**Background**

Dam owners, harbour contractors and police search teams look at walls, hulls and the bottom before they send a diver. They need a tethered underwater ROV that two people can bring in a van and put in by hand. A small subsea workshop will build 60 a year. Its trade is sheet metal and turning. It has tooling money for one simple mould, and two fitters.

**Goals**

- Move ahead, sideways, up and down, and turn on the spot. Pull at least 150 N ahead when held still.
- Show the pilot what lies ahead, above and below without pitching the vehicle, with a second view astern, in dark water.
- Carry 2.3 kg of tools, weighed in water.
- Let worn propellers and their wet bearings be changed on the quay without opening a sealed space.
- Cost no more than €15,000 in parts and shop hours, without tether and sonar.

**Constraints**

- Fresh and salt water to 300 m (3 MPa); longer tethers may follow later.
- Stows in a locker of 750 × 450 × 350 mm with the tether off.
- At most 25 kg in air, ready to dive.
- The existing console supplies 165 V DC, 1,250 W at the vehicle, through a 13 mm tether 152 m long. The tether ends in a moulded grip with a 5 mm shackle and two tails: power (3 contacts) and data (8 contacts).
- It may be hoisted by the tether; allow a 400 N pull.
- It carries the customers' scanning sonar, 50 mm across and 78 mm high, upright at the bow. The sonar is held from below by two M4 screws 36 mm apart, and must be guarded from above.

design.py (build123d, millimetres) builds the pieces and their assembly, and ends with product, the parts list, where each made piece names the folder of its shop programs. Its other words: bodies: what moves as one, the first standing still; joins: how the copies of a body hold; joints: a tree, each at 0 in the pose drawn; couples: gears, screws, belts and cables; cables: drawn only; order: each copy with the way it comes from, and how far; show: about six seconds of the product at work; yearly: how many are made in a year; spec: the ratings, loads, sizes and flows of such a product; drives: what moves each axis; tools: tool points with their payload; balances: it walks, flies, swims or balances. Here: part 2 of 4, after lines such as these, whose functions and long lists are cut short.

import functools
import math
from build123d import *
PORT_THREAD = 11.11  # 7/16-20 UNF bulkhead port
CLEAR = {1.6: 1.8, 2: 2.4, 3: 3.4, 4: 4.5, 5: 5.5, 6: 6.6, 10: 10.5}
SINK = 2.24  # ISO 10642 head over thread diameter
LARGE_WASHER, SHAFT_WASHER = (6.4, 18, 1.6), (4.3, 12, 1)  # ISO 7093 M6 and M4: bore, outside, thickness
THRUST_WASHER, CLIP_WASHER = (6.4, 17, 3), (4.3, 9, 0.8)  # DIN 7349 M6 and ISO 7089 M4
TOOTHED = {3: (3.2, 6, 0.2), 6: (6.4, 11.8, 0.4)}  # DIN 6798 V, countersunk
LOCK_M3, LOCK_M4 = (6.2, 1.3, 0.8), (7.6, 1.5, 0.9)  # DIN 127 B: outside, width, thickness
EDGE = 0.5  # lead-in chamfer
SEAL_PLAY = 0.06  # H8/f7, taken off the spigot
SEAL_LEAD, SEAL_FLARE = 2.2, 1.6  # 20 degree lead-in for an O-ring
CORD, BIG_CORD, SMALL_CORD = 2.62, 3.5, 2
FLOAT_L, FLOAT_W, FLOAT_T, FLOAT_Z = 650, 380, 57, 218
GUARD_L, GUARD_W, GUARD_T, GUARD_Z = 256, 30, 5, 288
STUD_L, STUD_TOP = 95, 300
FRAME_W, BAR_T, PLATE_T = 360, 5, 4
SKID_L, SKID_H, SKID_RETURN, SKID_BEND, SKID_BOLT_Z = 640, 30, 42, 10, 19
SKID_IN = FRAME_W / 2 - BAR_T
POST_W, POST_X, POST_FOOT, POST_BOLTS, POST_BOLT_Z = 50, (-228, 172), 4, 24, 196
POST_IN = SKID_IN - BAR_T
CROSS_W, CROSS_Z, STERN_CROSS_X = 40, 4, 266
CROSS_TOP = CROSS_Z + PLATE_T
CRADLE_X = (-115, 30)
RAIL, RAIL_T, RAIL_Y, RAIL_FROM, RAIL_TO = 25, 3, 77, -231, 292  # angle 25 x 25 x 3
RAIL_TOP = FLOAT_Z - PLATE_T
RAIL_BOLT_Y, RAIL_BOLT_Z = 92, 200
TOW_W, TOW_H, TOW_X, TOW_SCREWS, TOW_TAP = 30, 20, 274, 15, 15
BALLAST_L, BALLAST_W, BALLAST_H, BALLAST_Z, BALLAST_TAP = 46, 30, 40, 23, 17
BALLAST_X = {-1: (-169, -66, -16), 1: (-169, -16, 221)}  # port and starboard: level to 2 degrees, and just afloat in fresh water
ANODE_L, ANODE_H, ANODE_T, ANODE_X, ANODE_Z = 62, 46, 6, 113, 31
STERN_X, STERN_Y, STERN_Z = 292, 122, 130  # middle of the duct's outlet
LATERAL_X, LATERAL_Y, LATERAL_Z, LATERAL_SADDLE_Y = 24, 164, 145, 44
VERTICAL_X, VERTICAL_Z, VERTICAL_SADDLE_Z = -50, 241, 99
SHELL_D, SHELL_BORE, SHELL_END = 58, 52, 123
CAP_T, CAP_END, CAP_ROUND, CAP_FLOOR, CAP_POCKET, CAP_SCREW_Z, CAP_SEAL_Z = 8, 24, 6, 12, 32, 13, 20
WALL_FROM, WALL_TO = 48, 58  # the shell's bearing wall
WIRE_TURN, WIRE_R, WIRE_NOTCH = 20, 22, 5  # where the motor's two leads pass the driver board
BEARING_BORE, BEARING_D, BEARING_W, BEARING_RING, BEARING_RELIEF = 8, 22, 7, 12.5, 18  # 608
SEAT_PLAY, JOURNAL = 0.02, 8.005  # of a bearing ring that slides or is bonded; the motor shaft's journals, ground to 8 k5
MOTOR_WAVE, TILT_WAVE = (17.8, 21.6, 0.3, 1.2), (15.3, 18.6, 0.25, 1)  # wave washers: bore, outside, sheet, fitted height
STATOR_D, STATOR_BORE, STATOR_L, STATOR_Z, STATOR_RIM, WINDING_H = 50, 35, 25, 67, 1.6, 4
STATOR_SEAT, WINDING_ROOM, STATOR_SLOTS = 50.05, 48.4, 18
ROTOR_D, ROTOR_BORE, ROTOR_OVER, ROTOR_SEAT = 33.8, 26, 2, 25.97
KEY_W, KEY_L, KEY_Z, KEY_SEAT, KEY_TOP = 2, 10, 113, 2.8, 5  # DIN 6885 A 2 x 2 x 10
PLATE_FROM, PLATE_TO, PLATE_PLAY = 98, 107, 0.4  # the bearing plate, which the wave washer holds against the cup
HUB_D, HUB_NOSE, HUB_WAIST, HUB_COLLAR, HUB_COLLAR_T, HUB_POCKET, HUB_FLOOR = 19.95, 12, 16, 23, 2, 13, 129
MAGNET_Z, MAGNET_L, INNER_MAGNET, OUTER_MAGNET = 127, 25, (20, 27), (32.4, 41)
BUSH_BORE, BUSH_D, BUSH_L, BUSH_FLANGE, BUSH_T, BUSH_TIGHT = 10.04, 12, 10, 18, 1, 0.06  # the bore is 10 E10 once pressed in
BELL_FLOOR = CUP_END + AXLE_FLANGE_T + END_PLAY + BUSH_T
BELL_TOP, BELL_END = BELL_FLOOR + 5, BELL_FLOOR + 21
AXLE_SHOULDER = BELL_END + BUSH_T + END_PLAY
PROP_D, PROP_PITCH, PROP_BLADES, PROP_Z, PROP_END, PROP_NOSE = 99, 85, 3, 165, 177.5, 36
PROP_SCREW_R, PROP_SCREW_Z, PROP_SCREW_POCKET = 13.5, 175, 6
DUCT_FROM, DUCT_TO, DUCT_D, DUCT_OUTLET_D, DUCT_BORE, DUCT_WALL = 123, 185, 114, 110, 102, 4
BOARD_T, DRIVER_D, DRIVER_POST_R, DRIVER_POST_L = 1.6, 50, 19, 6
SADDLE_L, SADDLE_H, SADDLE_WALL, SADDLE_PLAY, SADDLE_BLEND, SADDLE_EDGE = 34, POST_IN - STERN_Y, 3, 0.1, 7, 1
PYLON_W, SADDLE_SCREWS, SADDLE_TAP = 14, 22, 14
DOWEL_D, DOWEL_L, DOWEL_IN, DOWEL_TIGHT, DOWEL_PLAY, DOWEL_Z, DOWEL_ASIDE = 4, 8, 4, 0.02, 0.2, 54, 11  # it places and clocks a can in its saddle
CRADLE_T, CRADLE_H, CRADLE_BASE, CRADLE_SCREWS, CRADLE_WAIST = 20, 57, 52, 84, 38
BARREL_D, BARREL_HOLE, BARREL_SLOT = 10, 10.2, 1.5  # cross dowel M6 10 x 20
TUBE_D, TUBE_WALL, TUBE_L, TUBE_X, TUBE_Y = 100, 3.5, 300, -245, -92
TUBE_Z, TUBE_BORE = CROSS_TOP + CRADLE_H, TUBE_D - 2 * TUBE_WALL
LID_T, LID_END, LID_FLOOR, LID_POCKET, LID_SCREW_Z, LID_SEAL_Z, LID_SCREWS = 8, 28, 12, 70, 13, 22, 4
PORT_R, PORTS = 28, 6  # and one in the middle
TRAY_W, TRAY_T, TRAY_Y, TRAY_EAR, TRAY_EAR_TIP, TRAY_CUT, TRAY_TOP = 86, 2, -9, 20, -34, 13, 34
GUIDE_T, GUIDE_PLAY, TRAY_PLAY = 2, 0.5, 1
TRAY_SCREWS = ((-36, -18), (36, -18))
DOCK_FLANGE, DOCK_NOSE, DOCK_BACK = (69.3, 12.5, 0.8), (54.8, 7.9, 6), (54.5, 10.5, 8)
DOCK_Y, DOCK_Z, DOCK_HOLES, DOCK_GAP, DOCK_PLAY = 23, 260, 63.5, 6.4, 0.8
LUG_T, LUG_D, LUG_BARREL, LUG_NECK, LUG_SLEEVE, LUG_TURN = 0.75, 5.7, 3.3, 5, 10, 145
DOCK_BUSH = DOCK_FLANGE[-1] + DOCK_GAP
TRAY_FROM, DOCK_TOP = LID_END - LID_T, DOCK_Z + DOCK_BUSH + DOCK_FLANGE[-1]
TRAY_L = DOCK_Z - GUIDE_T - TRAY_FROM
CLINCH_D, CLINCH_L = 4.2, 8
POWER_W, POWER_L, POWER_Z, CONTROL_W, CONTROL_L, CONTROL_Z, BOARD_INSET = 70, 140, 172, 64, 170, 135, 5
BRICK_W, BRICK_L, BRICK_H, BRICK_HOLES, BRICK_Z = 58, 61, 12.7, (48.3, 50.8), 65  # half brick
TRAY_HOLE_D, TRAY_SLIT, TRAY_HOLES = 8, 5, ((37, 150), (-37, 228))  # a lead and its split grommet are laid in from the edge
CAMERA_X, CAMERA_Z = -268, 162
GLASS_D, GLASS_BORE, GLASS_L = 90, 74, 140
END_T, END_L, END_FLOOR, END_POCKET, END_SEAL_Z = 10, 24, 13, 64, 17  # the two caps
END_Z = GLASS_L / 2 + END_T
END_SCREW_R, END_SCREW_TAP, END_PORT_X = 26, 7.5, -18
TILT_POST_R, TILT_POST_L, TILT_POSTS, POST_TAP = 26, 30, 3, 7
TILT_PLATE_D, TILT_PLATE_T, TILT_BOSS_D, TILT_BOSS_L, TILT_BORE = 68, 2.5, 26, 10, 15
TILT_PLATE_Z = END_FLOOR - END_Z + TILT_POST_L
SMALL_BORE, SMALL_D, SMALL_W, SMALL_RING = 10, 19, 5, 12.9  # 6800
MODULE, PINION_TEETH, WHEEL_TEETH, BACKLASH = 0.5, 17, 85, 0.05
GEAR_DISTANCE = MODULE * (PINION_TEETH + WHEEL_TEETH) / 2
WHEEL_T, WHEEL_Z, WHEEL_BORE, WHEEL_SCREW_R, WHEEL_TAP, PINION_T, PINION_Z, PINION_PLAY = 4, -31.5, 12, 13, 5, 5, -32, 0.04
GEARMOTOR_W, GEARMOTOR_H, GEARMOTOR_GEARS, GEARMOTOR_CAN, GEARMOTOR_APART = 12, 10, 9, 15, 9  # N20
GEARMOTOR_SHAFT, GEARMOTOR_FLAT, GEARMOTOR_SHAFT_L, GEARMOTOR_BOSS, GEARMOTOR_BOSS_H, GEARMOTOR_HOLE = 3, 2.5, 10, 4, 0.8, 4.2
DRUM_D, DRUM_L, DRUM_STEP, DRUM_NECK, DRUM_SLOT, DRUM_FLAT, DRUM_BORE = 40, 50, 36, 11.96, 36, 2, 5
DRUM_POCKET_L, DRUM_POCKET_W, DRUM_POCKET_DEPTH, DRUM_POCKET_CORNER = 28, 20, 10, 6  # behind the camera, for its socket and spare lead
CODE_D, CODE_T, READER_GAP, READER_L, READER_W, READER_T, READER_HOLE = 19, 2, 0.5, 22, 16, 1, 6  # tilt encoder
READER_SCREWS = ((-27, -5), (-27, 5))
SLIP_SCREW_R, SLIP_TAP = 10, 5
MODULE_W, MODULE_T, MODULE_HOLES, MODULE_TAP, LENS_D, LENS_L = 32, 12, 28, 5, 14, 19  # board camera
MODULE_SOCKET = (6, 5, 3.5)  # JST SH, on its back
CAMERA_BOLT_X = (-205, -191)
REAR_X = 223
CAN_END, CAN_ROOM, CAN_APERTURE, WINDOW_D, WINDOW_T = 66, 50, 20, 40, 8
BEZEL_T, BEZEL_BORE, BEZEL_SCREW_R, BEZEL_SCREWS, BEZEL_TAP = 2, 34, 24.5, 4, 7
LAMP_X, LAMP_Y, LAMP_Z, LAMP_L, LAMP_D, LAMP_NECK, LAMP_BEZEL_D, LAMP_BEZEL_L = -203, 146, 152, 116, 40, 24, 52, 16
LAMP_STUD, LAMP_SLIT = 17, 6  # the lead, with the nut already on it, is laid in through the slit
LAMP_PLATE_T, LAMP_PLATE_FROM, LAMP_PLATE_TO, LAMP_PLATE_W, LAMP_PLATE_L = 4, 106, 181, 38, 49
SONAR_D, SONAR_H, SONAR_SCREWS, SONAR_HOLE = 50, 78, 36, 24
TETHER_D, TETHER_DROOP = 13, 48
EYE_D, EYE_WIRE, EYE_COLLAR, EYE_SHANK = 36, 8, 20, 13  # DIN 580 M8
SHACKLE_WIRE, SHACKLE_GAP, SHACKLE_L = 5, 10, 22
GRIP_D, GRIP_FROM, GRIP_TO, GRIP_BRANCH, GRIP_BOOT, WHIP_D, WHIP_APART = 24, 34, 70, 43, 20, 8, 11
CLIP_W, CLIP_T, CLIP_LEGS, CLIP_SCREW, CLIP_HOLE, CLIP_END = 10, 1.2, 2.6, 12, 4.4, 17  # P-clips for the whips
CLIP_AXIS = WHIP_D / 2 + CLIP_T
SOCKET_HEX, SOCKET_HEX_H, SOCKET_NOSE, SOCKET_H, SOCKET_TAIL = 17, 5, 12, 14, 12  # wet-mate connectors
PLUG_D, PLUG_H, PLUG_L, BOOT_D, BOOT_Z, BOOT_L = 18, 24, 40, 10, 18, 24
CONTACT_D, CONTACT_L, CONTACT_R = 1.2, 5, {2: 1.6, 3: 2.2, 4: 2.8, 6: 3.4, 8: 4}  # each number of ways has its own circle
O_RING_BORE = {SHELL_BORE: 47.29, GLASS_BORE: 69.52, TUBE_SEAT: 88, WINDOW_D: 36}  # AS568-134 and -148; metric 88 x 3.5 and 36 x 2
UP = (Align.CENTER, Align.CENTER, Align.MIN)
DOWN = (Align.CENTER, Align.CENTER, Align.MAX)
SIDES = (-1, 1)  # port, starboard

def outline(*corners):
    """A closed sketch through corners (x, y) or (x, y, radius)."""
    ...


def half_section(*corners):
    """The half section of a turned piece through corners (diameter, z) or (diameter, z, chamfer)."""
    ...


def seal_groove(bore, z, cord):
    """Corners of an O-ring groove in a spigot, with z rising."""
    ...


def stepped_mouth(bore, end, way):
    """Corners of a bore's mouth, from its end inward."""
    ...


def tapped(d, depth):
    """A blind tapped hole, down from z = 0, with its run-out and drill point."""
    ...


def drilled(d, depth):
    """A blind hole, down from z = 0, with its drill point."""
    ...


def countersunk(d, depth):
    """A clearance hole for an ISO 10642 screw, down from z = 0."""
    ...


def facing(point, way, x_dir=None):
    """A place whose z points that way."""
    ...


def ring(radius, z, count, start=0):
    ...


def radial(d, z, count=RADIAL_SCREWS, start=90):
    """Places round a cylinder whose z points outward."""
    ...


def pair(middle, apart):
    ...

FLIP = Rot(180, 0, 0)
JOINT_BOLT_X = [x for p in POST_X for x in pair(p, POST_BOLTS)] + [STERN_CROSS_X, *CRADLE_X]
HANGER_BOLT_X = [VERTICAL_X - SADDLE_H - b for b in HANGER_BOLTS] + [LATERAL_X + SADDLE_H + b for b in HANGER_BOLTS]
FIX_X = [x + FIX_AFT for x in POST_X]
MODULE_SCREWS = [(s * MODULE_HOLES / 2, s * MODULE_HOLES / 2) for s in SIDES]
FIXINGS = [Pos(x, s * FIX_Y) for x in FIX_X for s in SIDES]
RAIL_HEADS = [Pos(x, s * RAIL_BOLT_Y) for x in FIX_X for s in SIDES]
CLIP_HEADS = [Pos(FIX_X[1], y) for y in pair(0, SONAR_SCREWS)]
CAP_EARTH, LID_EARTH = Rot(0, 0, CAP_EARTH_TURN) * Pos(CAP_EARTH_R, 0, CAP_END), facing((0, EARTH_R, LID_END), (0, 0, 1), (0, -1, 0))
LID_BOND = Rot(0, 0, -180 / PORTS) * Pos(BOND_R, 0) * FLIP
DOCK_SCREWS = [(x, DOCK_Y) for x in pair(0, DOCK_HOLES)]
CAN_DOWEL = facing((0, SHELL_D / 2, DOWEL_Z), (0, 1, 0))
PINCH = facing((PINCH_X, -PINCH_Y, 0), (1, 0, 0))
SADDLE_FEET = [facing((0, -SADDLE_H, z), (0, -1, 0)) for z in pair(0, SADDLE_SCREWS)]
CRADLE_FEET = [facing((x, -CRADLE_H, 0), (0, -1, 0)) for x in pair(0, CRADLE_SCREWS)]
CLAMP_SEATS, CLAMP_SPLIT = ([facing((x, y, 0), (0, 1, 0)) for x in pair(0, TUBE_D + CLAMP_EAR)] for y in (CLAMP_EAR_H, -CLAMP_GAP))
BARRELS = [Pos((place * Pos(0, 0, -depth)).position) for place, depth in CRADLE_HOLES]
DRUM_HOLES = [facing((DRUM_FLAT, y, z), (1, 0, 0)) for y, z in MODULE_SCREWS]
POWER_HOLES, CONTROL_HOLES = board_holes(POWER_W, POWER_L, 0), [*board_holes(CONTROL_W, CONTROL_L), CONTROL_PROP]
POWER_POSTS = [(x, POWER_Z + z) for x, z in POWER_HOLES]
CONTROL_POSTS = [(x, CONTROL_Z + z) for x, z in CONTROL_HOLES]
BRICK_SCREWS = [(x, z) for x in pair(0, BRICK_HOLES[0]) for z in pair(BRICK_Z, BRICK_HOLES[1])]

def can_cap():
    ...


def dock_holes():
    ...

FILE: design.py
def make_tray():
    """It hangs on the bow cap by two wide ears at z = 0, which lead the converter's heat to the water, and draws out forward with it."""
    t = TRAY_T
    section = outline((TRAY_EAR_TIP, 0), (TRAY_Y + t, 0, 2 * t), (TRAY_Y + t, TRAY_L - t, t), (TRAY_TOP, TRAY_L - t),
                      (TRAY_TOP, TRAY_L), (TRAY_Y, TRAY_L, 2 * t), (TRAY_Y, t, t), (TRAY_EAR_TIP, t))
    with BuildPart() as tray:
        extrude(Plane.YZ * section, amount=TRAY_W / 2, both=True)
        Cylinder(TUBE_BORE / 2 - TRAY_PLAY, 3 * TRAY_L, mode=Mode.INTERSECT)
        with BuildSketch(Plane.XZ):
            RectangleRounded(TRAY_W - 2 * TRAY_EAR, 2 * TRAY_CUT, 6)
            with Locations(*[Pos(x, z - TRAY_FROM) * Rot(0, 0, 180 * (x < 0)) for x, z in TRAY_HOLES]):
                Circle(TRAY_HOLE_D / 2)
                Rectangle(TRAY_HOLE_D, TRAY_SLIT, align=(Align.MIN, Align.CENTER))
            with Locations(*[(x, z - TRAY_FROM) for x, z in POWER_POSTS + CONTROL_POSTS]):
                Circle(CLINCH_D / 2)
            with Locations(*[(x, z - TRAY_FROM) for x, z in BRICK_SCREWS]):
                Circle(CLEAR[3] / 2)
        extrude(amount=TRAY_W, both=True, mode=Mode.SUBTRACT)
        extrude(Plane.XY.offset(TRAY_L) * dock_holes(), amount=-t, mode=Mode.SUBTRACT)
        with Locations(*TRAY_SCREWS):
            Hole(CLEAR[3] / 2, t)
    return tray.part


def make_tray_guide():
    """It centres the tray's free end in the tube."""
    with BuildPart() as guide:
        Cylinder(TUBE_BORE / 2 - GUIDE_PLAY, GUIDE_T, align=UP)
        extrude(dock_holes(), amount=GUIDE_T, mode=Mode.SUBTRACT)
    return guide.part


def plain_board(width, length, holes):
    with BuildPart() as board:
        with BuildSketch():
            RectangleRounded(width, length, 2)
            with Locations(*holes):
                Circle(3.2 / 2, mode=Mode.SUBTRACT)
        extrude(amount=BOARD_T)
    return board.part


def make_power_board():
    return plain_board(POWER_W, POWER_L, POWER_HOLES)


def make_control_board():
    return plain_board(CONTROL_W, CONTROL_L, CONTROL_HOLES)


# ======== Cameras
def make_camera_tube():
    end, mouth = GLASS_L / 2, GLASS_BORE + SEAL_FLARE
    with BuildPart() as tube:
        revolve(half_section((mouth, -end), (GLASS_D, -end, EDGE), (GLASS_D, end, EDGE), (mouth, end), (GLASS_BORE, end - SEAL_LEAD), (GLASS_BORE, SEAL_LEAD - end)), Axis.Z)
    return tube.part


def camera_end(*middle):
    spigot = GLASS_BORE - SEAL_PLAY
    with BuildPart() as cap:
        revolve(half_section(
            (0, 0), (GLASS_D, 0, 5), (GLASS_D, END_T, EDGE), (spigot, END_T), *seal_groove(GLASS_BORE, END_SEAL_Z, CORD),
            (spigot, END_L, 1), (END_POCKET, END_L, EDGE), (END_POCKET, END_FLOOR), *middle), Axis.Z)
        with Locations(*[place * FLIP for place in ring(END_SCREW_R, 0, 2, 90)]):
            add(tapped(4, END_SCREW_TAP), mode=Mode.SUBTRACT)
    return cap.part


def make_camera_drive_cap():
    with BuildPart() as cap:
        add(camera_end((0, END_FLOOR)))
        with Locations((END_PORT_X, 0)):
            Hole(PORT_THREAD / 2)
        with Locations(*ring(TILT_POST_R, END_FLOOR, TILT_POSTS)):
            add(tapped(3, POST_TAP), mode=Mode.SUBTRACT)
    return cap.part


def make_camera_idle_cap():
    seat, bore = END_FLOOR - SMALL_W - TILT_WAVE[-1], SMALL_D + SEAT_PLAY
    return camera_end((bore, END_FLOOR, EDGE), (bore, seat), (TILT_BORE, seat), (TILT_BORE, seat - 1), (0, seat - 1))


def make_tilt_plate():
    t, seat, bore = TILT_PLATE_T, TILT_PLATE_T - SMALL_W, SMALL_D + SEAT_PLAY
    with BuildPart() as plate:
        revolve(half_section(
            (TILT_BORE, -TILT_BOSS_L), (TILT_BOSS_D, -TILT_BOSS_L, EDGE), (TILT_BOSS_D, 0), (TILT_PLATE_D, 0), (TILT_PLATE_D, t, 0.3),
            (bore, t, EDGE), (bore, seat), (TILT_BORE, seat)), Axis.Z)
        with PolarLocations(TILT_POST_R, TILT_POSTS):
            Hole(CLEAR[3] / 2)
        with Locations((0, -GEAR_DISTANCE)):
            Hole(GEARMOTOR_HOLE / 2)
        with Locations(*[(x, -GEAR_DISTANCE) for x in pair(0, GEARMOTOR_APART)]):
            Hole(CLEAR[1.6] / 2)
        with Locations(*[place * FLIP for place in ring(SLIP_SCREW_R, -TILT_BOSS_L, 2)]):
            add(tapped(2, SLIP_TAP), mode=Mode.SUBTRACT)
        with Locations(*READER_SCREWS):
            Hole(2 / 2)  # M2
        with Locations((END_PORT_X, 0)):
            Hole(READER_HOLE / 2)
    return plate.part


def carrier_blank():
    near, far, wheel, drum = TILT_PLATE_Z + TILT_PLATE_T, END_Z - END_FLOOR, WHEEL_Z + WHEEL_T, DRUM_L / 2
    journal = SMALL_BORE - SEAT_PLAY
    with BuildPart() as carrier:
        revolve(half_section(
            (0, near - SMALL_W), (journal, near - SMALL_W, EDGE), (journal, near), (DRUM_NECK, near), (DRUM_NECK, wheel), (DRUM_STEP, wheel, EDGE),
            (DRUM_STEP, -drum), (DRUM_D, -drum, 1), (DRUM_D, drum, 1), (DRUM_NECK, drum), (DRUM_NECK, far), (journal, far),
            (journal, far + SMALL_W, EDGE), (0, far + SMALL_W)), Axis.Z)
    return carrier.part


def drum_pocket():
    with BuildSketch(Plane.YZ.offset(DRUM_FLAT)) as pocket:
        with Locations((0, (DRUM_POCKET_L - DRUM_SLOT) / 2)):
            RectangleRounded(DRUM_POCKET_W, DRUM_POCKET_L, DRUM_POCKET_CORNER)
    return pocket.sketch


def make_camera_carrier():
    with BuildPart() as carrier:
        add(carrier_blank())
        with Locations((DRUM_FLAT + DRUM_D / 2, 0, 0)):
            Box(DRUM_D, 2 * DRUM_D, DRUM_SLOT, mode=Mode.SUBTRACT)
        extrude(drum_pocket(), amount=-DRUM_POCKET_DEPTH, mode=Mode.SUBTRACT)
        Cylinder(DRUM_BORE / 2, GLASS_L, align=DOWN, mode=Mode.SUBTRACT)
        with Locations(*DRUM_HOLES):
            add(tapped(2, MODULE_TAP), mode=Mode.SUBTRACT)
        with Locations(*[place * FLIP for place in ring(WHEEL_SCREW_R, WHEEL_Z + WHEEL_T, 3, 60)]):
            add(tapped(3, WHEEL_TAP), mode=Mode.SUBTRACT)
    return carrier.part


def gear_outline(teeth):
    """20 degree involute teeth, the first on +x."""
    pitch, pressure = MODULE * teeth / 2, math.radians(20)
    base, root, tip = pitch * math.cos(pressure), pitch - 1.25 * MODULE, pitch + MODULE

    def flank(tooth, side, radius):
        roll = math.acos(min(base / radius, 1))
        half = (math.pi * MODULE / 2 - BACKLASH) / (2 * pitch) + math.tan(pressure) - pressure - math.tan(roll) + roll
        angle = 2 * math.pi * tooth / teeth + side * half
        return radius * math.cos(angle), radius * math.sin(angle)

    foot, edges = max(base, root), []
    for k in range(teeth):
        for side in SIDES:
            edges.append(Edge.make_three_point_arc(flank(k, side, foot), flank(k, side, (foot + tip) / 2), flank(k, side, tip)))
            if foot > root:
                edges.append(Edge.make_line(flank(k, side, root), flank(k, side, foot)))
        edges.append(Edge.make_three_point_arc(flank(k, -1, tip), flank(k, 0, tip), flank(k, 1, tip)))
        edges.append(Edge.make_three_point_arc(flank(k, 1, root), flank(k + 0.5, 0, root), flank(k + 1, -1, root)))
    with BuildSketch() as gear:
        make_face(edges)
    return gear.sketch


def make_tilt_wheel():
    with BuildPart() as wheel:
        extrude(gear_outline(WHEEL_TEETH), amount=WHEEL_T)
        Hole(WHEEL_BORE / 2)
        chamfer(wheel.edges().filter_by(GeomType.CIRCLE).filter_by(lambda e: e.is_closed), EDGE)
        with Locations(*[place * FLIP for place in ring(WHEEL_SCREW_R, 0, 3, 60)]):
            add(countersunk(3, WHEEL_T), mode=Mode.SUBTRACT)
    return wheel.part


def flatted_shaft():
    with BuildSketch() as section:
        Circle((GEARMOTOR_SHAFT + PINION_PLAY) / 2)
        split(bisect_by=Plane.XZ.offset((GEARMOTOR_SHAFT - PINION_PLAY) / 2 - GEARMOTOR_FLAT))
    return section.sketch


def make_tilt_pinion():
    with BuildPart() as pinion:
        extrude(gear_outline(PINION_TEETH), amount=PINION_T)
        extrude(flatted_shaft(), amount=PINION_T, mode=Mode.SUBTRACT)  # the N20's D shaft
    return pinion.part


def make_rear_camera_can():
    seat = CAN_END - WINDOW_T
    with BuildPart() as can:
        revolve(half_section(
            (SHELL_D, CAP_T, EDGE), (SHELL_D, CAN_END, EDGE), (WINDOW_D + SEAL_FLARE, CAN_END), (WINDOW_D, CAN_END - SEAL_LEAD),
            (WINDOW_D, seat), (CAN_APERTURE, seat), (CAN_APERTURE, CAN_ROOM), (SHELL_BORE, CAN_ROOM), *stepped_mouth(SHELL_BORE, CAP_T, 1)[::-1]), Axis.Z)
        with Locations(*radial(SHELL_D, CAP_SCREW_Z)):
            add(countersunk(3, 4), mode=Mode.SUBTRACT)
        with Locations(*ring(BEZEL_SCREW_R, CAN_END, BEZEL_SCREWS, 45)):
            add(tapped(3, BEZEL_TAP), mode=Mode.SUBTRACT)
        with Locations(CAN_DOWEL):
            add(drilled(DOWEL_D - DOWEL_TIGHT, DOWEL_IN + EDGE), mode=Mode.SUBTRACT)
    return can.part


def make_rear_camera_cap():
    with BuildPart() as cap:
        add(can_cap())
        with Locations(*[(x, y, CAP_END) for x, y in MODULE_SCREWS]):
            add(tapped(2, MODULE_TAP), mode=Mode.SUBTRACT)
    return cap.part


def make_rear_window():
    d = WINDOW_D - SEAL_PLAY
    with BuildPart() as window:
        revolve(half_section((0, 0), (d, 0, EDGE), *seal_groove(WINDOW_D, WINDOW_T / 2, SMALL_CORD), (d, WINDOW_T, EDGE), (0, WINDOW_T)), Axis.Z)
    return window.part


def make_window_bezel():
    with BuildPart() as bezel:
        Cylinder(SHELL_D / 2, BEZEL_T, align=UP)
        Hole(BEZEL_BORE / 2)
        with Locations(*ring(BEZEL_SCREW_R, 0, BEZEL_SCREWS, 45)):
            Hole(CLEAR[3] / 2)
    return bezel.part


# ======== Bought parts
KEY_SIZE = {1.6: 1.5, 2: 1.5, 3: 2, 4: 2.5, 5: 3, 6: 4}


def hexagon(across_flats, z):
    with BuildSketch(Plane.XY.offset(z)) as sketch:
        RegularPolygon(across_flats / 2, 6, major_radius=False)
    return sketch.sketch


@functools.cache
def cap_screw(d, length):
    """ISO 4762."""
    head, key = {1.6: (3, 1.5), 2: (3.8, 1.5), 3: (5.5, 2.5), 4: (7, 3), 5: (8.5, 4), 6: (10, 5)}[d]
    with BuildPart() as screw:
        revolve(half_section((0, -length), (d, -length, 0.12 * d), (d, 0), (head, 0), (head, d, 0.1 * d), (0, d)), Axis.Z)
        extrude(hexagon(key, d), amount=-0.55 * d, mode=Mode.SUBTRACT)
    return screw.part


@functools.cache
def button_screw(d, length):
    """ISO 7380."""
    head, high = {3: 5.7, 4: 7.6, 5: 9.5, 6: 10.5}[d], 0.55 * d
    with BuildPart() as screw:
        revolve(half_section((0, -length), (d, -length, 0.1 * d), (d, 0), (0, 0)), Axis.Z)
        revolve(Plane.XZ * outline((0, 0), (head / 2, 0), (head / 2, high, 0.85 * high), (0, high)), Axis.Z)
        extrude(hexagon(KEY_SIZE[d], high), amount=-0.6 * high, mode=Mode.SUBTRACT)
    return screw.part


@functools.cache
def sunk_screw(d, length):
    """ISO 10642."""
    with BuildPart() as screw:
        revolve(half_section((0, -length), (d, -length, 0.1 * d), (d, (1 - SINK) * d / 2), (SINK * d, 0), (0, 0)), Axis.Z)
        extrude(hexagon(KEY_SIZE[d], 0), amount=-0.44 * d, mode=Mode.SUBTRACT)
    return screw.part


@functools.cache
def nut(d, locking=True):
    """ISO 10511, or plain: ISO 4032."""
    flats, high, insert = {4: (7, 3.2, 5), 5: (8, 4.7, 6.2), 6: (10, 5.2, 7), 10: (16, 8.4, 11.4)}[d]
    with BuildPart() as body:
        extrude(hexagon(flats, 0), amount=high)
        revolve(half_section((0, 0), (1.2 * flats, 0, 0.11 * flats), (1.2 * flats, high, 0.11 * flats), (0, high)), Axis.Z, mode=Mode.INTERSECT)
        if locking:
            revolve(half_section((0, high), (0.94 * flats, high), (0.94 * flats, insert, 0.07 * flats), (0, insert)), Axis.Z)
        Hole(d / 2)
    return body.part


@functools.cache
def sleeve(bore, d, length):
    """A washer, bearing ring, magnet ring or clinch standoff, standing on z = 0."""
    with BuildPart() as body:
        Cylinder(d / 2, length, align=UP)
        Hole(bore / 2)
    return body.part


@functools.cache
def o_ring(bore, cord):
    with BuildPart() as seal:
        Torus((O_RING_BORE[bore] + cord) / 2, cord / 2)
    return seal.part


@functools.cache
def standoff(length):
    """M3 male-female, 5.5 across flats."""
    floor = max(length - 6, 1.5)
    with BuildPart() as post:
        revolve(half_section((0, 0), (6.5, 0, 0.44), (6.5, length, 0.44), (3, length), (3, floor), (0, floor)), Axis.Z)
        extrude(Rot(0, 0, 30) * hexagon(5.5, 0), amount=length, mode=Mode.INTERSECT)
        revolve(half_section((0, -6), (3, -6, 0.3), (3, -0.75), (2.35, -0.75), (2.35, 0), (0, 0)), Axis.Z)
    return post.part


def wave_washer(bore, d, sheet, high):
    wave, turns = (high - sheet) / 2, [math.radians(angle) for angle in range(0, 360, 10)]
    rims = [Edge.make_spline([(r * math.cos(a), r * math.sin(a), wave + wave * math.cos(3 * a)) for a in turns], periodic=True) for r in (bore / 2, d / 2)]
    with BuildPart() as washer:
        extrude(Face.make_surface_from_curves(*rims), amount=sheet, dir=(0, 0, 1))
    return washer.part


def lock_washer(d, wide, t):
    """DIN 127 B, pressed flat."""
    with BuildPart() as washer:
        add(sleeve(d - 2 * wide, d, t))
        with Locations(Location((d / 2, 0, t / 2), (30, 0, 0))):
            Box(d / 2, 0.12 * wide + 0.1, 4 * t, mode=Mode.SUBTRACT)  # the slanting split
    return washer.part


def toothed_rise(d):
    """How far a toothed washer lifts a countersunk head."""
    return TOOTHED[d][-1] * math.sqrt(2)


def toothed_washer(d):
    """It lies in a countersink whose rim is at z = 0; its teeth, which bite through the anodising, are pressed flat."""
    (bore, outside, _), rise = TOOTHED[d], toothed_rise(d)
    low, high = (bore - SINK * d) / 2, (outside - SINK * d) / 2
    with BuildPart() as washer:
        revolve(half_section((bore, low), (outside, high), (outside, high + rise), (bore, low + rise)), Axis.Z)
    return washer.part


def make_saddle_dowel():
    with BuildPart() as dowel:
        revolve(half_section((0, 0), (DOWEL_D, 0, 0.4), (DOWEL_D, DOWEL_L, 0.4), (0, DOWEL_L)), Axis.Z)
    return dowel.part


def make_barrel_nut():
    """Its thread runs along y, as does its slot."""
    with BuildPart() as barrel:
        Cylinder(BARREL_D / 2, CRADLE_T)
        chamfer(barrel.edges().filter_by(GeomType.CIRCLE), EDGE)
        Cylinder(6 / 2, 2 * BARREL_D, rotation=(90, 0, 0), mode=Mode.SUBTRACT)
        with Locations((0, 0, CRADLE_T / 2)):
            Box(BARREL_SLOT, 2 * BARREL_D, BARREL_SLOT, align=DOWN, mode=Mode.SUBTRACT)
    return barrel.part


def make_whip_clip():
    """A P-clip that lies on z = 0; the cable runs along y, and the screw is at +x."""
    loop, bend, leg = (WHIP_D + CLIP_T) / 2, 1 + CLIP_T / 2, CLIP_LEGS - CLIP_T / 2
    fall = math.degrees(math.asin((CLIP_AXIS - leg - bend) / (loop + bend)))
    knee = (loop + bend) * math.cos(math.radians(fall))
    with BuildPart() as band:
        with BuildLine(Plane.XZ) as path:
            Line((CLIP_END, CLIP_T / 2), (0, CLIP_T / 2))
            CenterArc((0, CLIP_AXIS), loop, -90, -270 - fall)
            CenterArc((knee, leg + bend), bend, 180 - fall, 90 + fall)
            Line((knee, leg), (CLIP_END, leg))
        with BuildSketch(Plane((CLIP_END, 0, CLIP_T / 2), x_dir=(0, 1, 0), z_dir=(-1, 0, 0))):
            Rectangle(CLIP_W, CLIP_T)
        sweep(path=path.line)
        with Locations((CLIP_SCREW, 0)):
            Hole(CLIP_HOLE / 2)
        fillet(band.edges().filter_by(Axis.Z).group_by(Axis.X)[-1], 0.4 * CLIP_W)
    return band.part


def make_float_stud():
    with BuildPart() as stud:
        revolve(half_section((0, -STUD_L), (6, -STUD_L, 0.6), (6, 0, 0.6), (0, 0)), Axis.Z)
    return stud.part


def make_stator():
    with BuildPart() as stack:
        add(sleeve(STATOR_BORE, STATOR_D, STATOR_L))
        with PolarLocations(STATOR_BORE / 2, STATOR_SLOTS):
            Box(2.4, 1.2, STATOR_L, align=UP, mode=Mode.SUBTRACT)  # slot mouths
    return stack.part


def make_windings():
    outer, inner = STATOR_D - 2 * STATOR_RIM, STATOR_BORE + 2.6
    with BuildPart() as windings:
        for z, crown in ((0, -WINDING_H), (STATOR_L, STATOR_L + WINDING_H)):
            revolve(half_section((inner, z), (outer, z), (outer, crown, 1.2), (inner, crown, 1.2)), Axis.Z)
    return windings.part


def make_hall_board():
    with BuildPart() as board:
        with Locations((0, 0, -WINDING_H - 1.2)):
            add(sleeve(STATOR_BORE + 0.8, STATOR_D - 4, 1.2))
        with Locations(*[Rot(0, 0, angle) * Pos(STATOR_BORE / 2 + 0.65, 0, -0.2) for angle in (-12, 0, 12)]):
            Box(1, 2.8, WINDING_H + 0.6, align=DOWN)  # the three sensors
        with Locations(*ring(WIRE_R - 1, -WINDING_H - 1.2, 2, WIRE_TURN)):
            Box(4, 6, 1.3, align=DOWN)  # terminals of the phases and of the sensors
    return board.part


def make_shaft_key():
    with BuildPart() as key:
        with BuildSketch():
            SlotOverall(KEY_L, KEY_W)
        extrude(amount=KEY_W)
        chamfer(key.faces().filter_by(Plane.XY).edges(), 0.2)
    return key.part


def make_bush():
    """As sold: pressing it in closes the bore by as much as the outside."""
    bore, d, end = BUSH_BORE + BUSH_TIGHT, BUSH_D + BUSH_TIGHT, BUSH_T - BUSH_L
    with BuildPart() as bush:
        revolve(half_section((bore, end), (d, end, EDGE), (d, 0), (BUSH_FLANGE, 0), (BUSH_FLANGE, BUSH_T), (bore, BUSH_T, 0.3)), Axis.Z)
    return bush.part


def bulkhead_body():
    with BuildPart() as socket:
        extrude(hexagon(SOCKET_HEX, 0), amount=SOCKET_HEX_H)
        revolve(half_section((0, -SOCKET_TAIL), (PORT_THREAD, -SOCKET_TAIL, 0.8), (PORT_THREAD, 0), (SOCKET_NOSE, 0), (SOCKET_NOSE, SOCKET_H, 1), (0, SOCKET_H)), Axis.Z)
    return socket.part


def plug_body():
    with BuildPart() as plug:
        revolve(half_section((0, SOCKET_H), (SOCKET_NOSE, SOCKET_H), (SOCKET_NOSE, SOCKET_HEX_H, EDGE), (PLUG_D, SOCKET_HEX_H, EDGE), (PLUG_D, PLUG_H, 0.8), (0, PLUG_H)), Axis.Z)
    return plug.part


def straight_body():
    with BuildPart() as plug:
        add(plug_body())
        with Locations((0, 0, PLUG_H)):
            Cone(PLUG_D / 2 - 1.5, BOOT_D / 2, PLUG_L - PLUG_H, align=UP)
    return plug.part


def elbow_body():
    with BuildPart() as plug:
        add(plug_body(), rotation=(0, 0, 180))
        with Locations(facing((0, 0, BOOT_Z), (1, 0, 0))):
            Cylinder(BOOT_D / 2, BOOT_L, align=UP)
        Cylinder(SOCKET_NOSE / 2, SOCKET_H, align=UP, mode=Mode.SUBTRACT)
    return plug.part


def connector(name):
    body, ways, male, _ = CONNECTORS[name]
    with BuildPart() as half:
        add(body())
        with Locations(*ring(CONTACT_R[ways], SOCKET_H, ways)):
            if male:
                Cylinder(CONTACT_D / 2, 2 * CONTACT_L)
            else:
                Cylinder(CONTACT_D / 2 + 0.05, 2 * (CONTACT_L + EDGE), mode=Mode.SUBTRACT)
    return half.part


def dock_half():
    """The flange stands on z = 0 and the nose points up; the nose's D shape and the contacts are left off"""
    with BuildPart() as half:
        for (length, width, height), z, corner in ((DOCK_BACK, -DOCK_BACK[-1], 3), (DOCK_FLANGE, 0, 1)):
            with BuildSketch(Plane.XY.offset(z)):
                RectangleRounded(length, width, corner)
            extrude(amount=height)
    return half.part


def dock_nose(wider):
    with BuildSketch(Plane.XY.offset(DOCK_FLANGE[-1])) as nose:
        RectangleRounded(DOCK_NOSE[0] + wider, DOCK_NOSE[1] + wider, 2.5 + wider / 2)
    return nose.sketch


def make_dock_plug():
    with BuildPart() as plug:
        add(dock_half())
        extrude(dock_nose(1.4), amount=DOCK_NOSE[-1])
        extrude(dock_nose(0.4), amount=DOCK_NOSE[-1], mode=Mode.SUBTRACT)
        with GridLocations(DOCK_HOLES, 0, 2, 1):
            add(sleeve(3, 5.5, DOCK_BUSH))  # riveted screw locks, on which the socket's flange lands
            Hole(3 / 2)
    return plug.part


def make_dock_socket():
    with BuildPart() as socket:
        add(dock_half())
        extrude(dock_nose(0), amount=DOCK_NOSE[-1])
        chamfer(socket.edges().group_by(Axis.Z)[-1], 1)
        with GridLocations(DOCK_HOLES, 0, 2, 1):
            Hole(3.2 / 2)
    return socket.part


def make_vent_plug():
    with BuildPart() as plug:
        revolve(half_section((0, -SOCKET_TAIL), (PORT_THREAD, -SOCKET_TAIL, 0.8), (PORT_THREAD, 0), (SOCKET_HEX, 0), (SOCKET_HEX, SOCKET_HEX_H, 0.8), (0, SOCKET_HEX_H)), Axis.Z)
        extrude(hexagon(5, SOCKET_HEX_H), amount=-4, mode=Mode.SUBTRACT)
    return plug.part


def make_depth_sensor():
    with BuildPart() as sensor:
        add(bulkhead_body())
        with Locations((0, 0, SOCKET_H)):
            Hole(2, 4)  # pressure port
    return sensor.part


def make_grommet():
    lip, flange, bore = 1.5, TRAY_HOLE_D + 3, TRAY_HOLE_D - 3
    with BuildPart() as grommet:
        revolve(half_section((bore, -lip), (flange, -lip, EDGE), (flange, 0), (TRAY_HOLE_D, 0), (TRAY_HOLE_D, TRAY_T), (flange, TRAY_T), (flange, TRAY_T + lip, EDGE), (bore, TRAY_T + lip)), Axis.Z)
    return grommet.part


def ring_lug(hole, d, neck):
    with BuildPart() as lug:
        with BuildSketch():
            Circle(d / 2)
            Rectangle(neck - 0.2, 0.85 * LUG_BARREL, align=(Align.MIN, Align.CENTER))
            Circle(hole / 2, mode=Mode.SUBTRACT)
        extrude(amount=LUG_T)
        with Locations(facing((neck - 0.8, 0, LUG_BARREL / 2), (1, 0, 0))):
            add(sleeve(LUG_BARREL - 2 * LUG_T, LUG_BARREL, 4.8))
    return lug.part


def make_earth_lug_sleeve():
    with BuildPart() as cover:
        with Locations(facing((LUG_NECK, 0, LUG_BARREL / 2), (1, 0, 0))):
            add(sleeve(LUG_BARREL + 0.06, LUG_BARREL + 1, LUG_SLEEVE))
        fillet(cover.faces().sort_by(Axis.X)[-1].outer_wire().edges(), 0.2)
    return cover.part


def make_converter():
    with BuildPart() as brick:
        with BuildSketch():
            RectangleRounded(BRICK_W, BRICK_L, 3)
            with GridLocations(*BRICK_HOLES, 2, 2):
                Circle(3 / 2, mode=Mode.SUBTRACT)
        extrude(amount=BRICK_H)
        with Locations((0, 0, BRICK_H)):
            with GridLocations(12, BRICK_HOLES[1], 3, 2):
                Cylinder(1, 3, align=UP)  # pins
    return brick.part


def make_camera_module():
    with BuildPart() as camera:
        with BuildSketch():
            RectangleRounded(MODULE_W, MODULE_W, 1)
            with Locations(*MODULE_SCREWS):
                Circle(CLEAR[2] / 2, mode=Mode.SUBTRACT)
        extrude(amount=MODULE_T)
        Box(*MODULE_SOCKET, align=DOWN)
        tip = MODULE_T + LENS_L
        revolve(half_section((0, MODULE_T), (LENS_D + 3, MODULE_T), (LENS_D + 3, tip - 10, 1), (LENS_D, tip - 10), (LENS_D, tip, EDGE), (LENS_D - 3, tip), (LENS_D - 6, tip - 1.5), (0, tip - 1.5)), Axis.Z)
    return camera.part


def make_tilt_motor():
    end = -GEARMOTOR_GEARS - GEARMOTOR_CAN
    with BuildPart() as motor:
        Box(GEARMOTOR_W, GEARMOTOR_H, 1.5, align=DOWN)  # front plate
        with Locations((0, 0, -GEARMOTOR_GEARS + 1)):
            Box(GEARMOTOR_W, GEARMOTOR_H, 1, align=DOWN)
        with Locations((GEARMOTOR_W / 2 - 1.1, 1.1 - GEARMOTOR_H / 2, -0.5), (1.1 - GEARMOTOR_W / 2, GEARMOTOR_H / 2 - 1.1, -0.5)):
            Cylinder(1, GEARMOTOR_GEARS - 1, align=DOWN)  # posts between the plates
        with Locations((-1.8, -1.8, 0.8 - GEARMOTOR_GEARS)):
            Cylinder(2.9, 3.2, align=UP)  # a middle gear
        Cylinder(GEARMOTOR_BOSS / 2, GEARMOTOR_BOSS_H, align=UP)
        Cylinder(GEARMOTOR_SHAFT / 2 + 0.03, 4, mode=Mode.SUBTRACT)
        with Locations((-GEARMOTOR_APART / 2, 0, 0), (GEARMOTOR_APART / 2, 0, 0)):
            Cylinder(0.8, 4, mode=Mode.SUBTRACT)
        with BuildSketch(Plane.XY.offset(-GEARMOTOR_GEARS)):
            Circle(GEARMOTOR_W / 2)
            Rectangle(GEARMOTOR_W + 1, GEARMOTOR_H, mode=Mode.INTERSECT)
        extrude(amount=-GEARMOTOR_CAN)
        with Locations((0, 0, end)):
            Cylinder(2.5, 1, align=DOWN)  # rear bearing
        with Locations((-4, 0, end), (4, 0, end)):
            Box(0.4, 1.8, 3, align=DOWN)  # terminals
    return motor.part


def make_tilt_motor_shaft():
    with BuildPart() as shaft:
        with Locations((0, 0, -4.5)):
            Cylinder(GEARMOTOR_SHAFT / 2, GEARMOTOR_SHAFT_L + 4.5, align=UP)
        with Locations((0, GEARMOTOR_FLAT - GEARMOTOR_SHAFT / 2, GEARMOTOR_BOSS_H + 0.2)):
            Box(GEARMOTOR_SHAFT, GEARMOTOR_SHAFT, GEARMOTOR_SHAFT_L, align=(Align.CENTER, Align.MIN, Align.MIN), mode=Mode.SUBTRACT)
        with BuildSketch(Plane.XY.offset(-4.5)):
            Circle(3.3)
            with PolarLocations(3.5, 22):
                Rectangle(0.9, 0.5)  # teeth of the last gear
        extrude(amount=2.8)
    return shaft.part

def make_slip_ring():
    with BuildPart() as capsule:
        revolve(half_section((0, -16), (12.5, -16, EDGE), (12.5, -2), (25, -2), (25, 0), (DRUM_BORE + 0.1, 0), (DRUM_BORE + 0.1, -10.1), (0, -10.1)), Axis.Z)
        with PolarLocations(SLIP_SCREW_R, 2):
            Hole(CLEAR[2] / 2)
    return capsule.part


def make_slip_ring_rotor():
    with BuildPart() as rotor:
        revolve(half_section((0, -10), (DRUM_BORE - 0.05, -10), (DRUM_BORE - 0.05, 14, 0.3), (0, 14)), Axis.Z)
    return rotor.part


def make_encoder_reader():
    edge = -CODE_D / 2 - READER_GAP
    with BuildPart() as reader:
        with BuildSketch():
            with Locations((edge - READER_L / 2, 0)):
                RectangleRounded(READER_L, READER_W, 2)
            with Locations(*READER_SCREWS):
                Circle(CLEAR[2] / 2, mode=Mode.SUBTRACT)
        extrude(amount=READER_T)
        with Locations((edge - 2, 0, READER_T)):
            Box(3, 3, 1, align=UP)  # the Hall chip, beside the ring
        with Locations((END_PORT_X, 0)):
            Box(3, 4.5, 4, align=DOWN)  # socket
    return reader.part


def make_lamp():
    rim = LAMP_L - LAMP_BEZEL_L
    with BuildPart() as lamp:
        revolve(half_section((0, -LAMP_STUD), (10, -LAMP_STUD, 0.8), (10, 0), (LAMP_NECK, 0, 1), (LAMP_NECK, 40), (LAMP_D, 56), (LAMP_D, rim + 8), (0, rim + 8)), Axis.Z)  # hollow M10 stud
    return lamp.part


def make_lamp_bezel():
    rim = LAMP_L - LAMP_BEZEL_L
    with BuildPart() as bezel:
        revolve(half_section((LAMP_D, rim), (LAMP_BEZEL_D, rim, 1.5), (LAMP_BEZEL_D, LAMP_L, 1.5), (LAMP_D - 2, LAMP_L), (LAMP_D - 5, LAMP_L - 3), (LAMP_D, LAMP_L - 3)), Axis.Z)
    return bezel.part


def make_lamp_lens():
    with BuildPart() as lens:
        with Locations((0, 0, LAMP_L - 3)):
            Cylinder(LAMP_D / 2, 5, align=DOWN)
    return lens.part


def make_sonar():
    with BuildPart() as sonar:
        seam = SONAR_H / 2
        revolve(half_section((0, -14), (BOOT_D, -14), (BOOT_D + 3, 0), (SONAR_D, 0, 1), (SONAR_D, seam - 1), (SONAR_D - 2, seam), (SONAR_D, seam + 1), (SONAR_D, SONAR_H), (0, SONAR_H)), Axis.Z)
        fillet(sonar.faces().sort_by(Axis.Z)[-1].edges(), 8)
        with Locations(*[(0, y) for y in pair(0, SONAR_SCREWS)]):
            Cylinder(4 / 2, 8, align=UP, mode=Mode.SUBTRACT)
    return sonar.part


def make_anode():
    with BuildPart() as anode:
        with BuildSketch():
            RectangleRounded(ANODE_L, ANODE_H, 3)
            with Locations((0, SKID_BOLT_Z - ANODE_Z)):
                Circle(CLEAR[6] / 2, mode=Mode.SUBTRACT)
        extrude(amount=-ANODE_T)
    return anode.part


def make_eye_bolt():
    with BuildPart() as bolt:
        revolve(half_section((0, -EYE_SHANK), (8, -EYE_SHANK, 0.75), (8, 0), (EYE_COLLAR, 0), (EYE_COLLAR, 2.7), (4.5, 6), (0, 6)), Axis.Z)
        with Locations(Location((0, 0, EYE_D / 2), (90, 0, 0))):
            Torus((EYE_D - EYE_WIRE) / 2, EYE_WIRE / 2)
    return bolt.part


def make_shackle():
    """It hangs along x on the eye's wire, which lies on y; its pin runs along z."""
    leg, crown = (SHACKLE_GAP + SHACKLE_WIRE) / 2, -(EYE_WIRE + SHACKLE_WIRE) / 2
    with BuildPart() as bow:
        with BuildLine(Plane.XZ) as path:
            Line((SHACKLE_L, leg), (crown + leg, leg))
            ThreePointArc((crown + leg, leg), (crown, 0), (crown + leg, -leg))
            Line((crown + leg, -leg), (SHACKLE_L, -leg))
        with BuildSketch(Plane((SHACKLE_L, 0, leg), z_dir=(1, 0, 0))):
            Circle(SHACKLE_WIRE / 2)
        sweep(path=path.line)
        with Locations(*[(SHACKLE_L, 0, s * leg) for s in SIDES]):
            Cylinder(SHACKLE_WIRE, SHACKLE_WIRE + 0.4)
        with Locations((SHACKLE_L, 0, 0)):
            Hole(SHACKLE_WIRE / 2)
            Cylinder(CLEAR[5] / 2, 2 * leg, align=UP, mode=Mode.SUBTRACT)
    return bow.part


def make_shackle_pin():
    length = SHACKLE_GAP + 2 * SHACKLE_WIRE + 0.4
    with BuildPart() as pin:
        revolve(half_section((0, -length), (SHACKLE_WIRE, -length, EDGE), (SHACKLE_WIRE, 0), (9, 0), (9, 3.5, EDGE), (0, 3.5)), Axis.Z)
        extrude(hexagon(3, 3.5), amount=-2.5, mode=Mode.SUBTRACT)
    return pin.part


def make_tether_grip():
    """Moulded on the tether along z: a lug for the shackle, and two boots where the whips branch off."""
    with BuildPart() as grip:
        revolve(half_section((0, GRIP_FROM), (GRIP_D, GRIP_FROM, 2), (GRIP_D, GRIP_FROM + 18), (TETHER_D + 3, GRIP_TO), (0, GRIP_TO)), Axis.Z)
        with BuildSketch(Plane.YZ):
            with Locations((0, (SHACKLE_L + GRIP_FROM) / 2)):
                SlotCenterToCenter(GRIP_FROM - SHACKLE_L, 15, rotation=90)
            with Locations((0, SHACKLE_L + 0.25)):
                Circle(CLEAR[5] / 2, mode=Mode.SUBTRACT)
        extrude(amount=4, both=True)
        with Locations(*[facing((0, y, GRIP_BRANCH), (1, 0, 0)) for y in pair(0, WHIP_APART)]):
            Cylinder(BOOT_D / 2, GRIP_BOOT, align=UP)
    return grip.part


# ======== Where the copies stand
X, Y, Z = Vector(1, 0, 0), Vector(0, 1, 0), Vector(0, 0, 1)


def point(place, x=0, y=0, z=0):
    return (place * Pos(x, y, z)).position


def axis_of(place):
    return point(place, z=1) - point(place)


def nuts_under(heads, grip):
    return [head * Pos(0, 0, -grip) * FLIP for head in heads]


def on_each(units, *places):
    return [unit * place for unit in units for place in places]


def along(z):
    return Pos(0, 0, z)


THRUSTER_NAMES = ("port", "starboard", "lateral", "vertical")
THRUSTERS = [
    facing((STERN_X - DUCT_TO, -STERN_Y, STERN_Z), X, -Z), facing((STERN_X - DUCT_TO, STERN_Y, STERN_Z), X, Z),
    facing((LATERAL_X, LATERAL_Y - DUCT_TO, LATERAL_Z), Y, -Z), facing((VERTICAL_X, 0, VERTICAL_Z - DUCT_TO), Z, -Y)]
HOUSING = facing((TUBE_X, TUBE_Y, TUBE_Z), X, Y)
CAMERA = facing((CAMERA_X, 0, CAMERA_Z), Y, -X)
REAR = facing((REAR_X, 0, CROSS_TOP + SADDLE_H), X, Y)
CANS = THRUSTERS + [REAR]
SADDLE_AT = [POST_X[1] - STERN_X + DUCT_TO] * 2 + [LATERAL_SADDLE_Y - LATERAL_Y + DUCT_TO, VERTICAL_SADDLE_Z - VERTICAL_Z + DUCT_TO, STERN_CROSS_X - REAR_X]
SADDLES = [can * along(z) * Rot(0, 180 * (z < DOWEL_Z), 0) for can, z in zip(CANS, SADDLE_AT)]
CRADLES = [HOUSING * along(x - TUBE_X) for x in CRADLE_X]
LIDS = [HOUSING * along(-LID_T), HOUSING * along(TUBE_L + LID_T) * Rot(0, 180, 0)]
CAMERA_ENDS = [CAMERA * along(-END_Z), CAMERA * along(END_Z) * FLIP]
TILT_PLATE = CAMERA * along(TILT_PLATE_Z)
TILT_MOTOR = TILT_PLATE * Pos(0, -GEAR_DISTANCE)
MESH = Rot(0, 0, 90 - (-0.75 * WHEEL_TEETH % 1 + 0.5) * 360 / PINION_TEETH)
SLIP_RING = TILT_PLATE * along(-TILT_BOSS_L)
MODULES = [CAMERA * facing((DRUM_FLAT, 0, 0), X, Y), REAR * along(CAP_END)]
POWER_BOARD = HOUSING * facing((0, TRAY_Y + CLINCH_L, POWER_Z), Y, -X)
CONTROL_BOARD = HOUSING * facing((0, TRAY_Y + TRAY_T - CLINCH_L, CONTROL_Z), -Y, X)
CONVERTER = HOUSING * facing((0, TRAY_Y + TRAY_T, BRICK_Z), Y, -X)
DRIVER_Z = WALL_FROM - DRIVER_POST_L - BOARD_T
LAMPS = [facing((LAMP_X, s * LAMP_Y, LAMP_Z), -X) for s in SIDES]
EARTH_STUDS = [*on_each(THRUSTERS, CAP_EARTH * Rot(0, 0, LUG_TURN)), *on_each(LIDS, LID_EARTH), LIDS[1] * LID_BOND]
ANODE_LUG = facing((ANODE_X, ANODE_T - SKID_IN, SKID_BOLT_Z), Y, -X)
LID_SINKS = on_each(LIDS, *radial(TUBE_D, LID_SCREW_Z, LID_SCREWS, 45))
DRIVER_SEATS = on_each(on_each(THRUSTERS, *ring(DRIVER_POST_R, DRIVER_Z, 2, 90)), FLIP)
DOCK_SEATS = [HOUSING * Pos(x, y) * seat for seat in (along(DOCK_Z - GUIDE_T - TRAY_T) * FLIP, along(DOCK_TOP)) for x, y in DOCK_SCREWS]
READER = TILT_PLATE * along(TILT_PLATE_T)
SONAR = Pos(FIX_X[0], 0, FLOAT_Z)
EYE = facing((TOW_X + TOW_W / 2, 0, RAIL_BOLT_Z), X, Y)
SHACKLE = Pos(point(EYE, z=EYE_D - EYE_WIRE / 2)) * Rot(0, TETHER_DROOP, 0)
GRIP = SHACKLE * Rot(0, 90, 0)
CLIP_SEATS = [head * facing((0, 0, RAIL_TOP), -Z, s * Y) for head, s in zip(CLIP_HEADS, SIDES)]

SKID_BOLTS = [facing((x, s * FRAME_W / 2, SKID_BOLT_Z), s * Y, X) for x in JOINT_BOLT_X for s in SIDES]
ANODE_SCREWS = [facing((ANODE_X, -FRAME_W / 2, SKID_BOLT_Z), -Y, X)]
BEAM_BOLTS = [facing((x, s * SKID_IN, POST_BOLT_Z), s * Y, X) for p in POST_X for x in pair(p, POST_BOLTS) for s in SIDES]
RAIL_BOLTS = on_each(RAIL_HEADS, along(FLOAT_Z))
TOW_BOLTS = [facing((x, s * (RAIL_Y + RAIL_T), RAIL_BOLT_Z), s * Y, X) for x in pair(TOW_X, TOW_SCREWS) for s in SIDES]
EAR_BOLTS = [facing((x, s * (RAIL_Y + RAIL_T), RAIL_BOLT_Z), s * Y, Z) for x in HANGER_BOLT_X for s in SIDES]
BRACKET_BOLTS = [facing((x, s * (END_Z + PLATE_T), RAIL_BOLT_Z), s * Y, Z) for x in CAMERA_BOLT_X for s in SIDES]
LAMP_BOLTS = [facing((x, s * SKID_IN, STERN_Z), s * Y, X) for x in pair(POST_X[0], SADDLE_SCREWS) for s in SIDES]
FLOAT_TOP, WASHER_T = FLOAT_Z + FLOAT_T, LARGE_WASHER[-1]

# Connectors: the socket's place, and where an elbow plug's boot points. A bulkhead's key stops at any angle, so the plugs that stand
# side by side on the housing are straight; an elbow stands alone on its unit, with room all round.
AFT_NAMES = ("starboard", "lateral", "tether power", "tether data", "port", "rear camera")
BOW_NAMES = ("vertical", "sonar", "camera", "port lamp", "spare", "starboard lamp")
AFT_PORTS = on_each([HOUSING], *ring(PORT_R, TUBE_L + LID_T, PORTS))
BOW_PORTS = [port * FLIP for port in on_each([HOUSING], *ring(PORT_R, -LID_T, PORTS))]
SOCKETS = {
    **{f"{name} unit": can * FLIP for name, can in zip((*THRUSTER_NAMES, "rear camera"), CANS)}, "camera unit": CAMERA_ENDS[0] * Pos(END_PORT_X, 0) * FLIP,
    **dict(zip(AFT_NAMES, AFT_PORTS)), **dict(zip(BOW_NAMES, BOW_PORTS))}
BOOTS = {"port unit": -Y - Z, "starboard unit": -Z, "vertical unit": -X, "lateral unit": X, "rear camera unit": -Y, "camera unit": -X}
ELBOWS = {name: facing(point(SOCKETS[name]), axis_of(SOCKETS[name]), way) for name, way in BOOTS.items()}
MATES = {**SOCKETS, **ELBOWS}
THRUSTER_UNITS, CAMERA_UNITS, CAMERA_PORTS = [f"{name} unit" for name in THRUSTER_NAMES], ["camera unit", "rear camera unit"], ["camera", "rear camera"]
# Body, ways, has pins, ports. Only 165 V has 3 or 4 ways, and the half that is live when parted has no pins. Both cameras are wired alike.
BULKHEADS = {
    "Power inlet": (bulkhead_body, 3, True, ["tether power"]),
    "Bulkhead socket": (bulkhead_body, 4, False, THRUSTER_NAMES),
    "Thruster inlet": (bulkhead_body, 4, True, THRUSTER_UNITS),
    "Signal inlet": (bulkhead_body, 8, True, ["tether data", *CAMERA_UNITS]),
    "Camera socket": (bulkhead_body, 8, False, CAMERA_PORTS),
    "Sonar socket": (bulkhead_body, 6, False, ["sonar", "spare"]),
    "Lamp socket": (bulkhead_body, 2, False, ["port lamp", "starboard lamp"])}
PLUGS = {
    "Straight plug": (straight_body, 3, False, ["tether power"]),
    "Thruster lead plug": (straight_body, 4, True, THRUSTER_NAMES),
    "Thruster plug": (elbow_body, 4, False, THRUSTER_UNITS),
    "Data plug": (straight_body, 8, False, ["tether data"]),
    "Camera plug": (straight_body, 8, True, CAMERA_PORTS),
    "Camera elbow plug": (elbow_body, 8, False, CAMERA_UNITS),
    "Sonar plug": (straight_body, 6, True, ["sonar"]),
    "Dummy plug": (plug_body, 6, True, ["spare"]),
    "Lamp plug": (straight_body, 2, True, ["port lamp", "starboard lamp"])}
CONNECTORS = {**BULKHEADS, **PLUGS}

PLACES = {
    "Port skid": [Pos(0, -FRAME_W / 2)],
    "Starboard skid": [Pos(0, FRAME_W / 2)],
    "Bow cross member": [Pos(POST_X[0], 0, CROSS_Z)],
    "Stern cross member": [Pos(STERN_CROSS_X, 0, CROSS_Z)],
    "Cradle cross member": [Pos(x, 0, CROSS_Z) for x in CRADLE_X],
    "Post": [facing((x, s * POST_IN, 0), s * Y, -s * X) for x in POST_X for s in SIDES],
    "Top beam": [Pos(x, 0, FLOAT_Z) for x in POST_X],
    "Port rail": [Pos(0, -RAIL_Y, RAIL_TOP)],
    "Starboard rail": [Pos(0, RAIL_Y, RAIL_TOP)],
    "Vertical hanger": [Pos(VERTICAL_X - SADDLE_H, 0, RAIL_BOLT_Z) * Rot(0, 0, 90)],
    "Lateral hanger": [Pos(LATERAL_X + SADDLE_H, 0, RAIL_BOLT_Z) * Rot(0, 0, -90)],
    "Tow bar": [Pos(TOW_X, 0, RAIL_BOLT_Z)],
    "Camera bracket": on_each([CAMERA], along(-END_Z - PLATE_T), along(END_Z)),
    "Port lamp bracket": [Pos(POST_X[0], -POST_IN, LAMP_Z)],
    "Starboard lamp bracket": [Pos(POST_X[0], POST_IN, LAMP_Z)],
    "Ballast block": [facing((x, s * SKID_IN, BALLAST_Z), s * Y, -s * X) for s in SIDES for x in BALLAST_X[s]],
    "Ballast screw": [facing((x, s * FRAME_W / 2, SKID_BOLT_Z), s * Y, X) for s in SIDES for x in BALLAST_X[s]],
    "Anode": [facing((ANODE_X, -SKID_IN, ANODE_Z), -Y, X)],
    "Anode washer": ANODE_SCREWS,
    "Anode screw": on_each(ANODE_SCREWS, along(toothed_rise(6))),
    "Anode lug": [ANODE_LUG],
    "Bow post screw": SKID_BOLTS[:4],
    "Bow post nut": nuts_under(SKID_BOLTS[:4], 2 * BAR_T + PLATE_T),
    "Skid screw": SKID_BOLTS[4:],
    "Skid nut": nuts_under(SKID_BOLTS[4:8], 2 * BAR_T) + nuts_under(SKID_BOLTS[8:], BAR_T + PLATE_T) + nuts_under(ANODE_SCREWS, BAR_T + ANODE_T + LUG_T),
    "Frame screw": BEAM_BOLTS,
    "Short frame screw": RAIL_BOLTS + TOW_BOLTS,
    "Frame nut": nuts_under(BEAM_BOLTS, BAR_T + PLATE_T) + nuts_under(RAIL_BOLTS, PLATE_T + RAIL_T),
    "Rail screw": EAR_BOLTS + BRACKET_BOLTS,
    "Rail nut": nuts_under(EAR_BOLTS + BRACKET_BOLTS, PLATE_T + RAIL_T),
    "Lamp bracket screw": LAMP_BOLTS,
    "Lamp bracket nut": nuts_under(LAMP_BOLTS, BAR_T + LAMP_PLATE_T),
    "Saddle": SADDLES,
    "Saddle dowel": on_each(CANS, CAN_DOWEL * along(-DOWEL_IN)),
    "Saddle screw": on_each(SADDLES, PINCH),
    "Post saddle screw": on_each(on_each(SADDLES[:2], *SADDLE_FEET), along(BAR_T)),
    "Base screw": on_each(on_each(SADDLES[2:], *SADDLE_FEET), along(PLATE_T)),
    "Cradle": CRADLES,
    "Barrel nut": on_each(CRADLES, *BARRELS),
    "Cradle screw": on_each(on_each(CRADLES, *CRADLE_FEET), along(PLATE_T)),
    "Cradle cap": CRADLES,
    "Cradle cap washer": on_each(CRADLES, *CLAMP_SEATS),
    "Cradle cap screw": on_each(on_each(CRADLES, *CLAMP_SEATS), along(WASHER_T)),

    "Float": [along(FLOAT_Z)],
    "Float sleeve": on_each(FIXINGS, along(FLOAT_Z)),
    "Float washer": on_each(FIXINGS, along(FLOAT_TOP)),
    "Float stud": on_each(FIXINGS[:2], along(STUD_TOP)),
    "Float screw": on_each(FIXINGS[2:], along(FLOAT_TOP + WASHER_T)),
    "Float nut": on_each(FIXINGS, along(RAIL_TOP) * FLIP),
    "Stud nut": on_each(FIXINGS[:2], along(FLOAT_TOP + WASHER_T)) + on_each(FIXINGS[:2], along(GUARD_Z) * FLIP) + on_each(FIXINGS[:2], along(GUARD_Z + GUARD_T)),
    "Guard": [Pos(FIX_X[0], 0, GUARD_Z)],

    **{name: THRUSTERS for name in ("Thruster shell", "Thruster cap", "Bearing plate", "Motor shaft", "Rotor hub", "Inner rotor", "Barrier cup", "Propeller axle", "Outer rotor", "Duct")},
    "Left propeller": THRUSTERS[:1],
    "Right propeller": THRUSTERS[1:],
    **{name: on_each(THRUSTERS, along(STATOR_Z)) for name in ("Stator", "Windings", "Hall board")},
    "Motor rotor": on_each(THRUSTERS, along(STATOR_Z - ROTOR_OVER)),
    **{name: on_each(THRUSTERS, along(WALL_TO - BEARING_W), along(PLATE_FROM)) for name in ("Motor bearing inner ring", "Motor bearing outer ring")},
    "Motor wave washer": on_each(THRUSTERS, along(WALL_TO - BEARING_W - MOTOR_WAVE[-1])),
    "Shaft key": on_each(THRUSTERS, facing((KEY_SEAT, 0, KEY_Z), X, Z)),
    "Shaft washer": on_each(THRUSTERS, along(HUB_FLOOR)),
    "Shaft lock washer": on_each(THRUSTERS, along(HUB_FLOOR + SHAFT_WASHER[-1])),
    "Shaft screw": on_each(THRUSTERS, along(HUB_FLOOR + SHAFT_WASHER[-1] + LOCK_M4[-1])),
    **{name: on_each(THRUSTERS, along(MAGNET_Z)) for name in ("Inner magnet ring", "Outer magnet ring")},
    "Bush": on_each(THRUSTERS, along(BELL_FLOOR) * FLIP, along(BELL_END)),
    "Propeller screw": on_each(THRUSTERS, *ring(PROP_SCREW_R, PROP_SCREW_Z, PROP_BLADES, 60)),
    "Thrust washer": on_each(THRUSTERS, along(AXLE_SHOULDER)),
    "Axle nut": on_each(THRUSTERS, along(AXLE_SHOULDER + THRUST_WASHER[-1])),
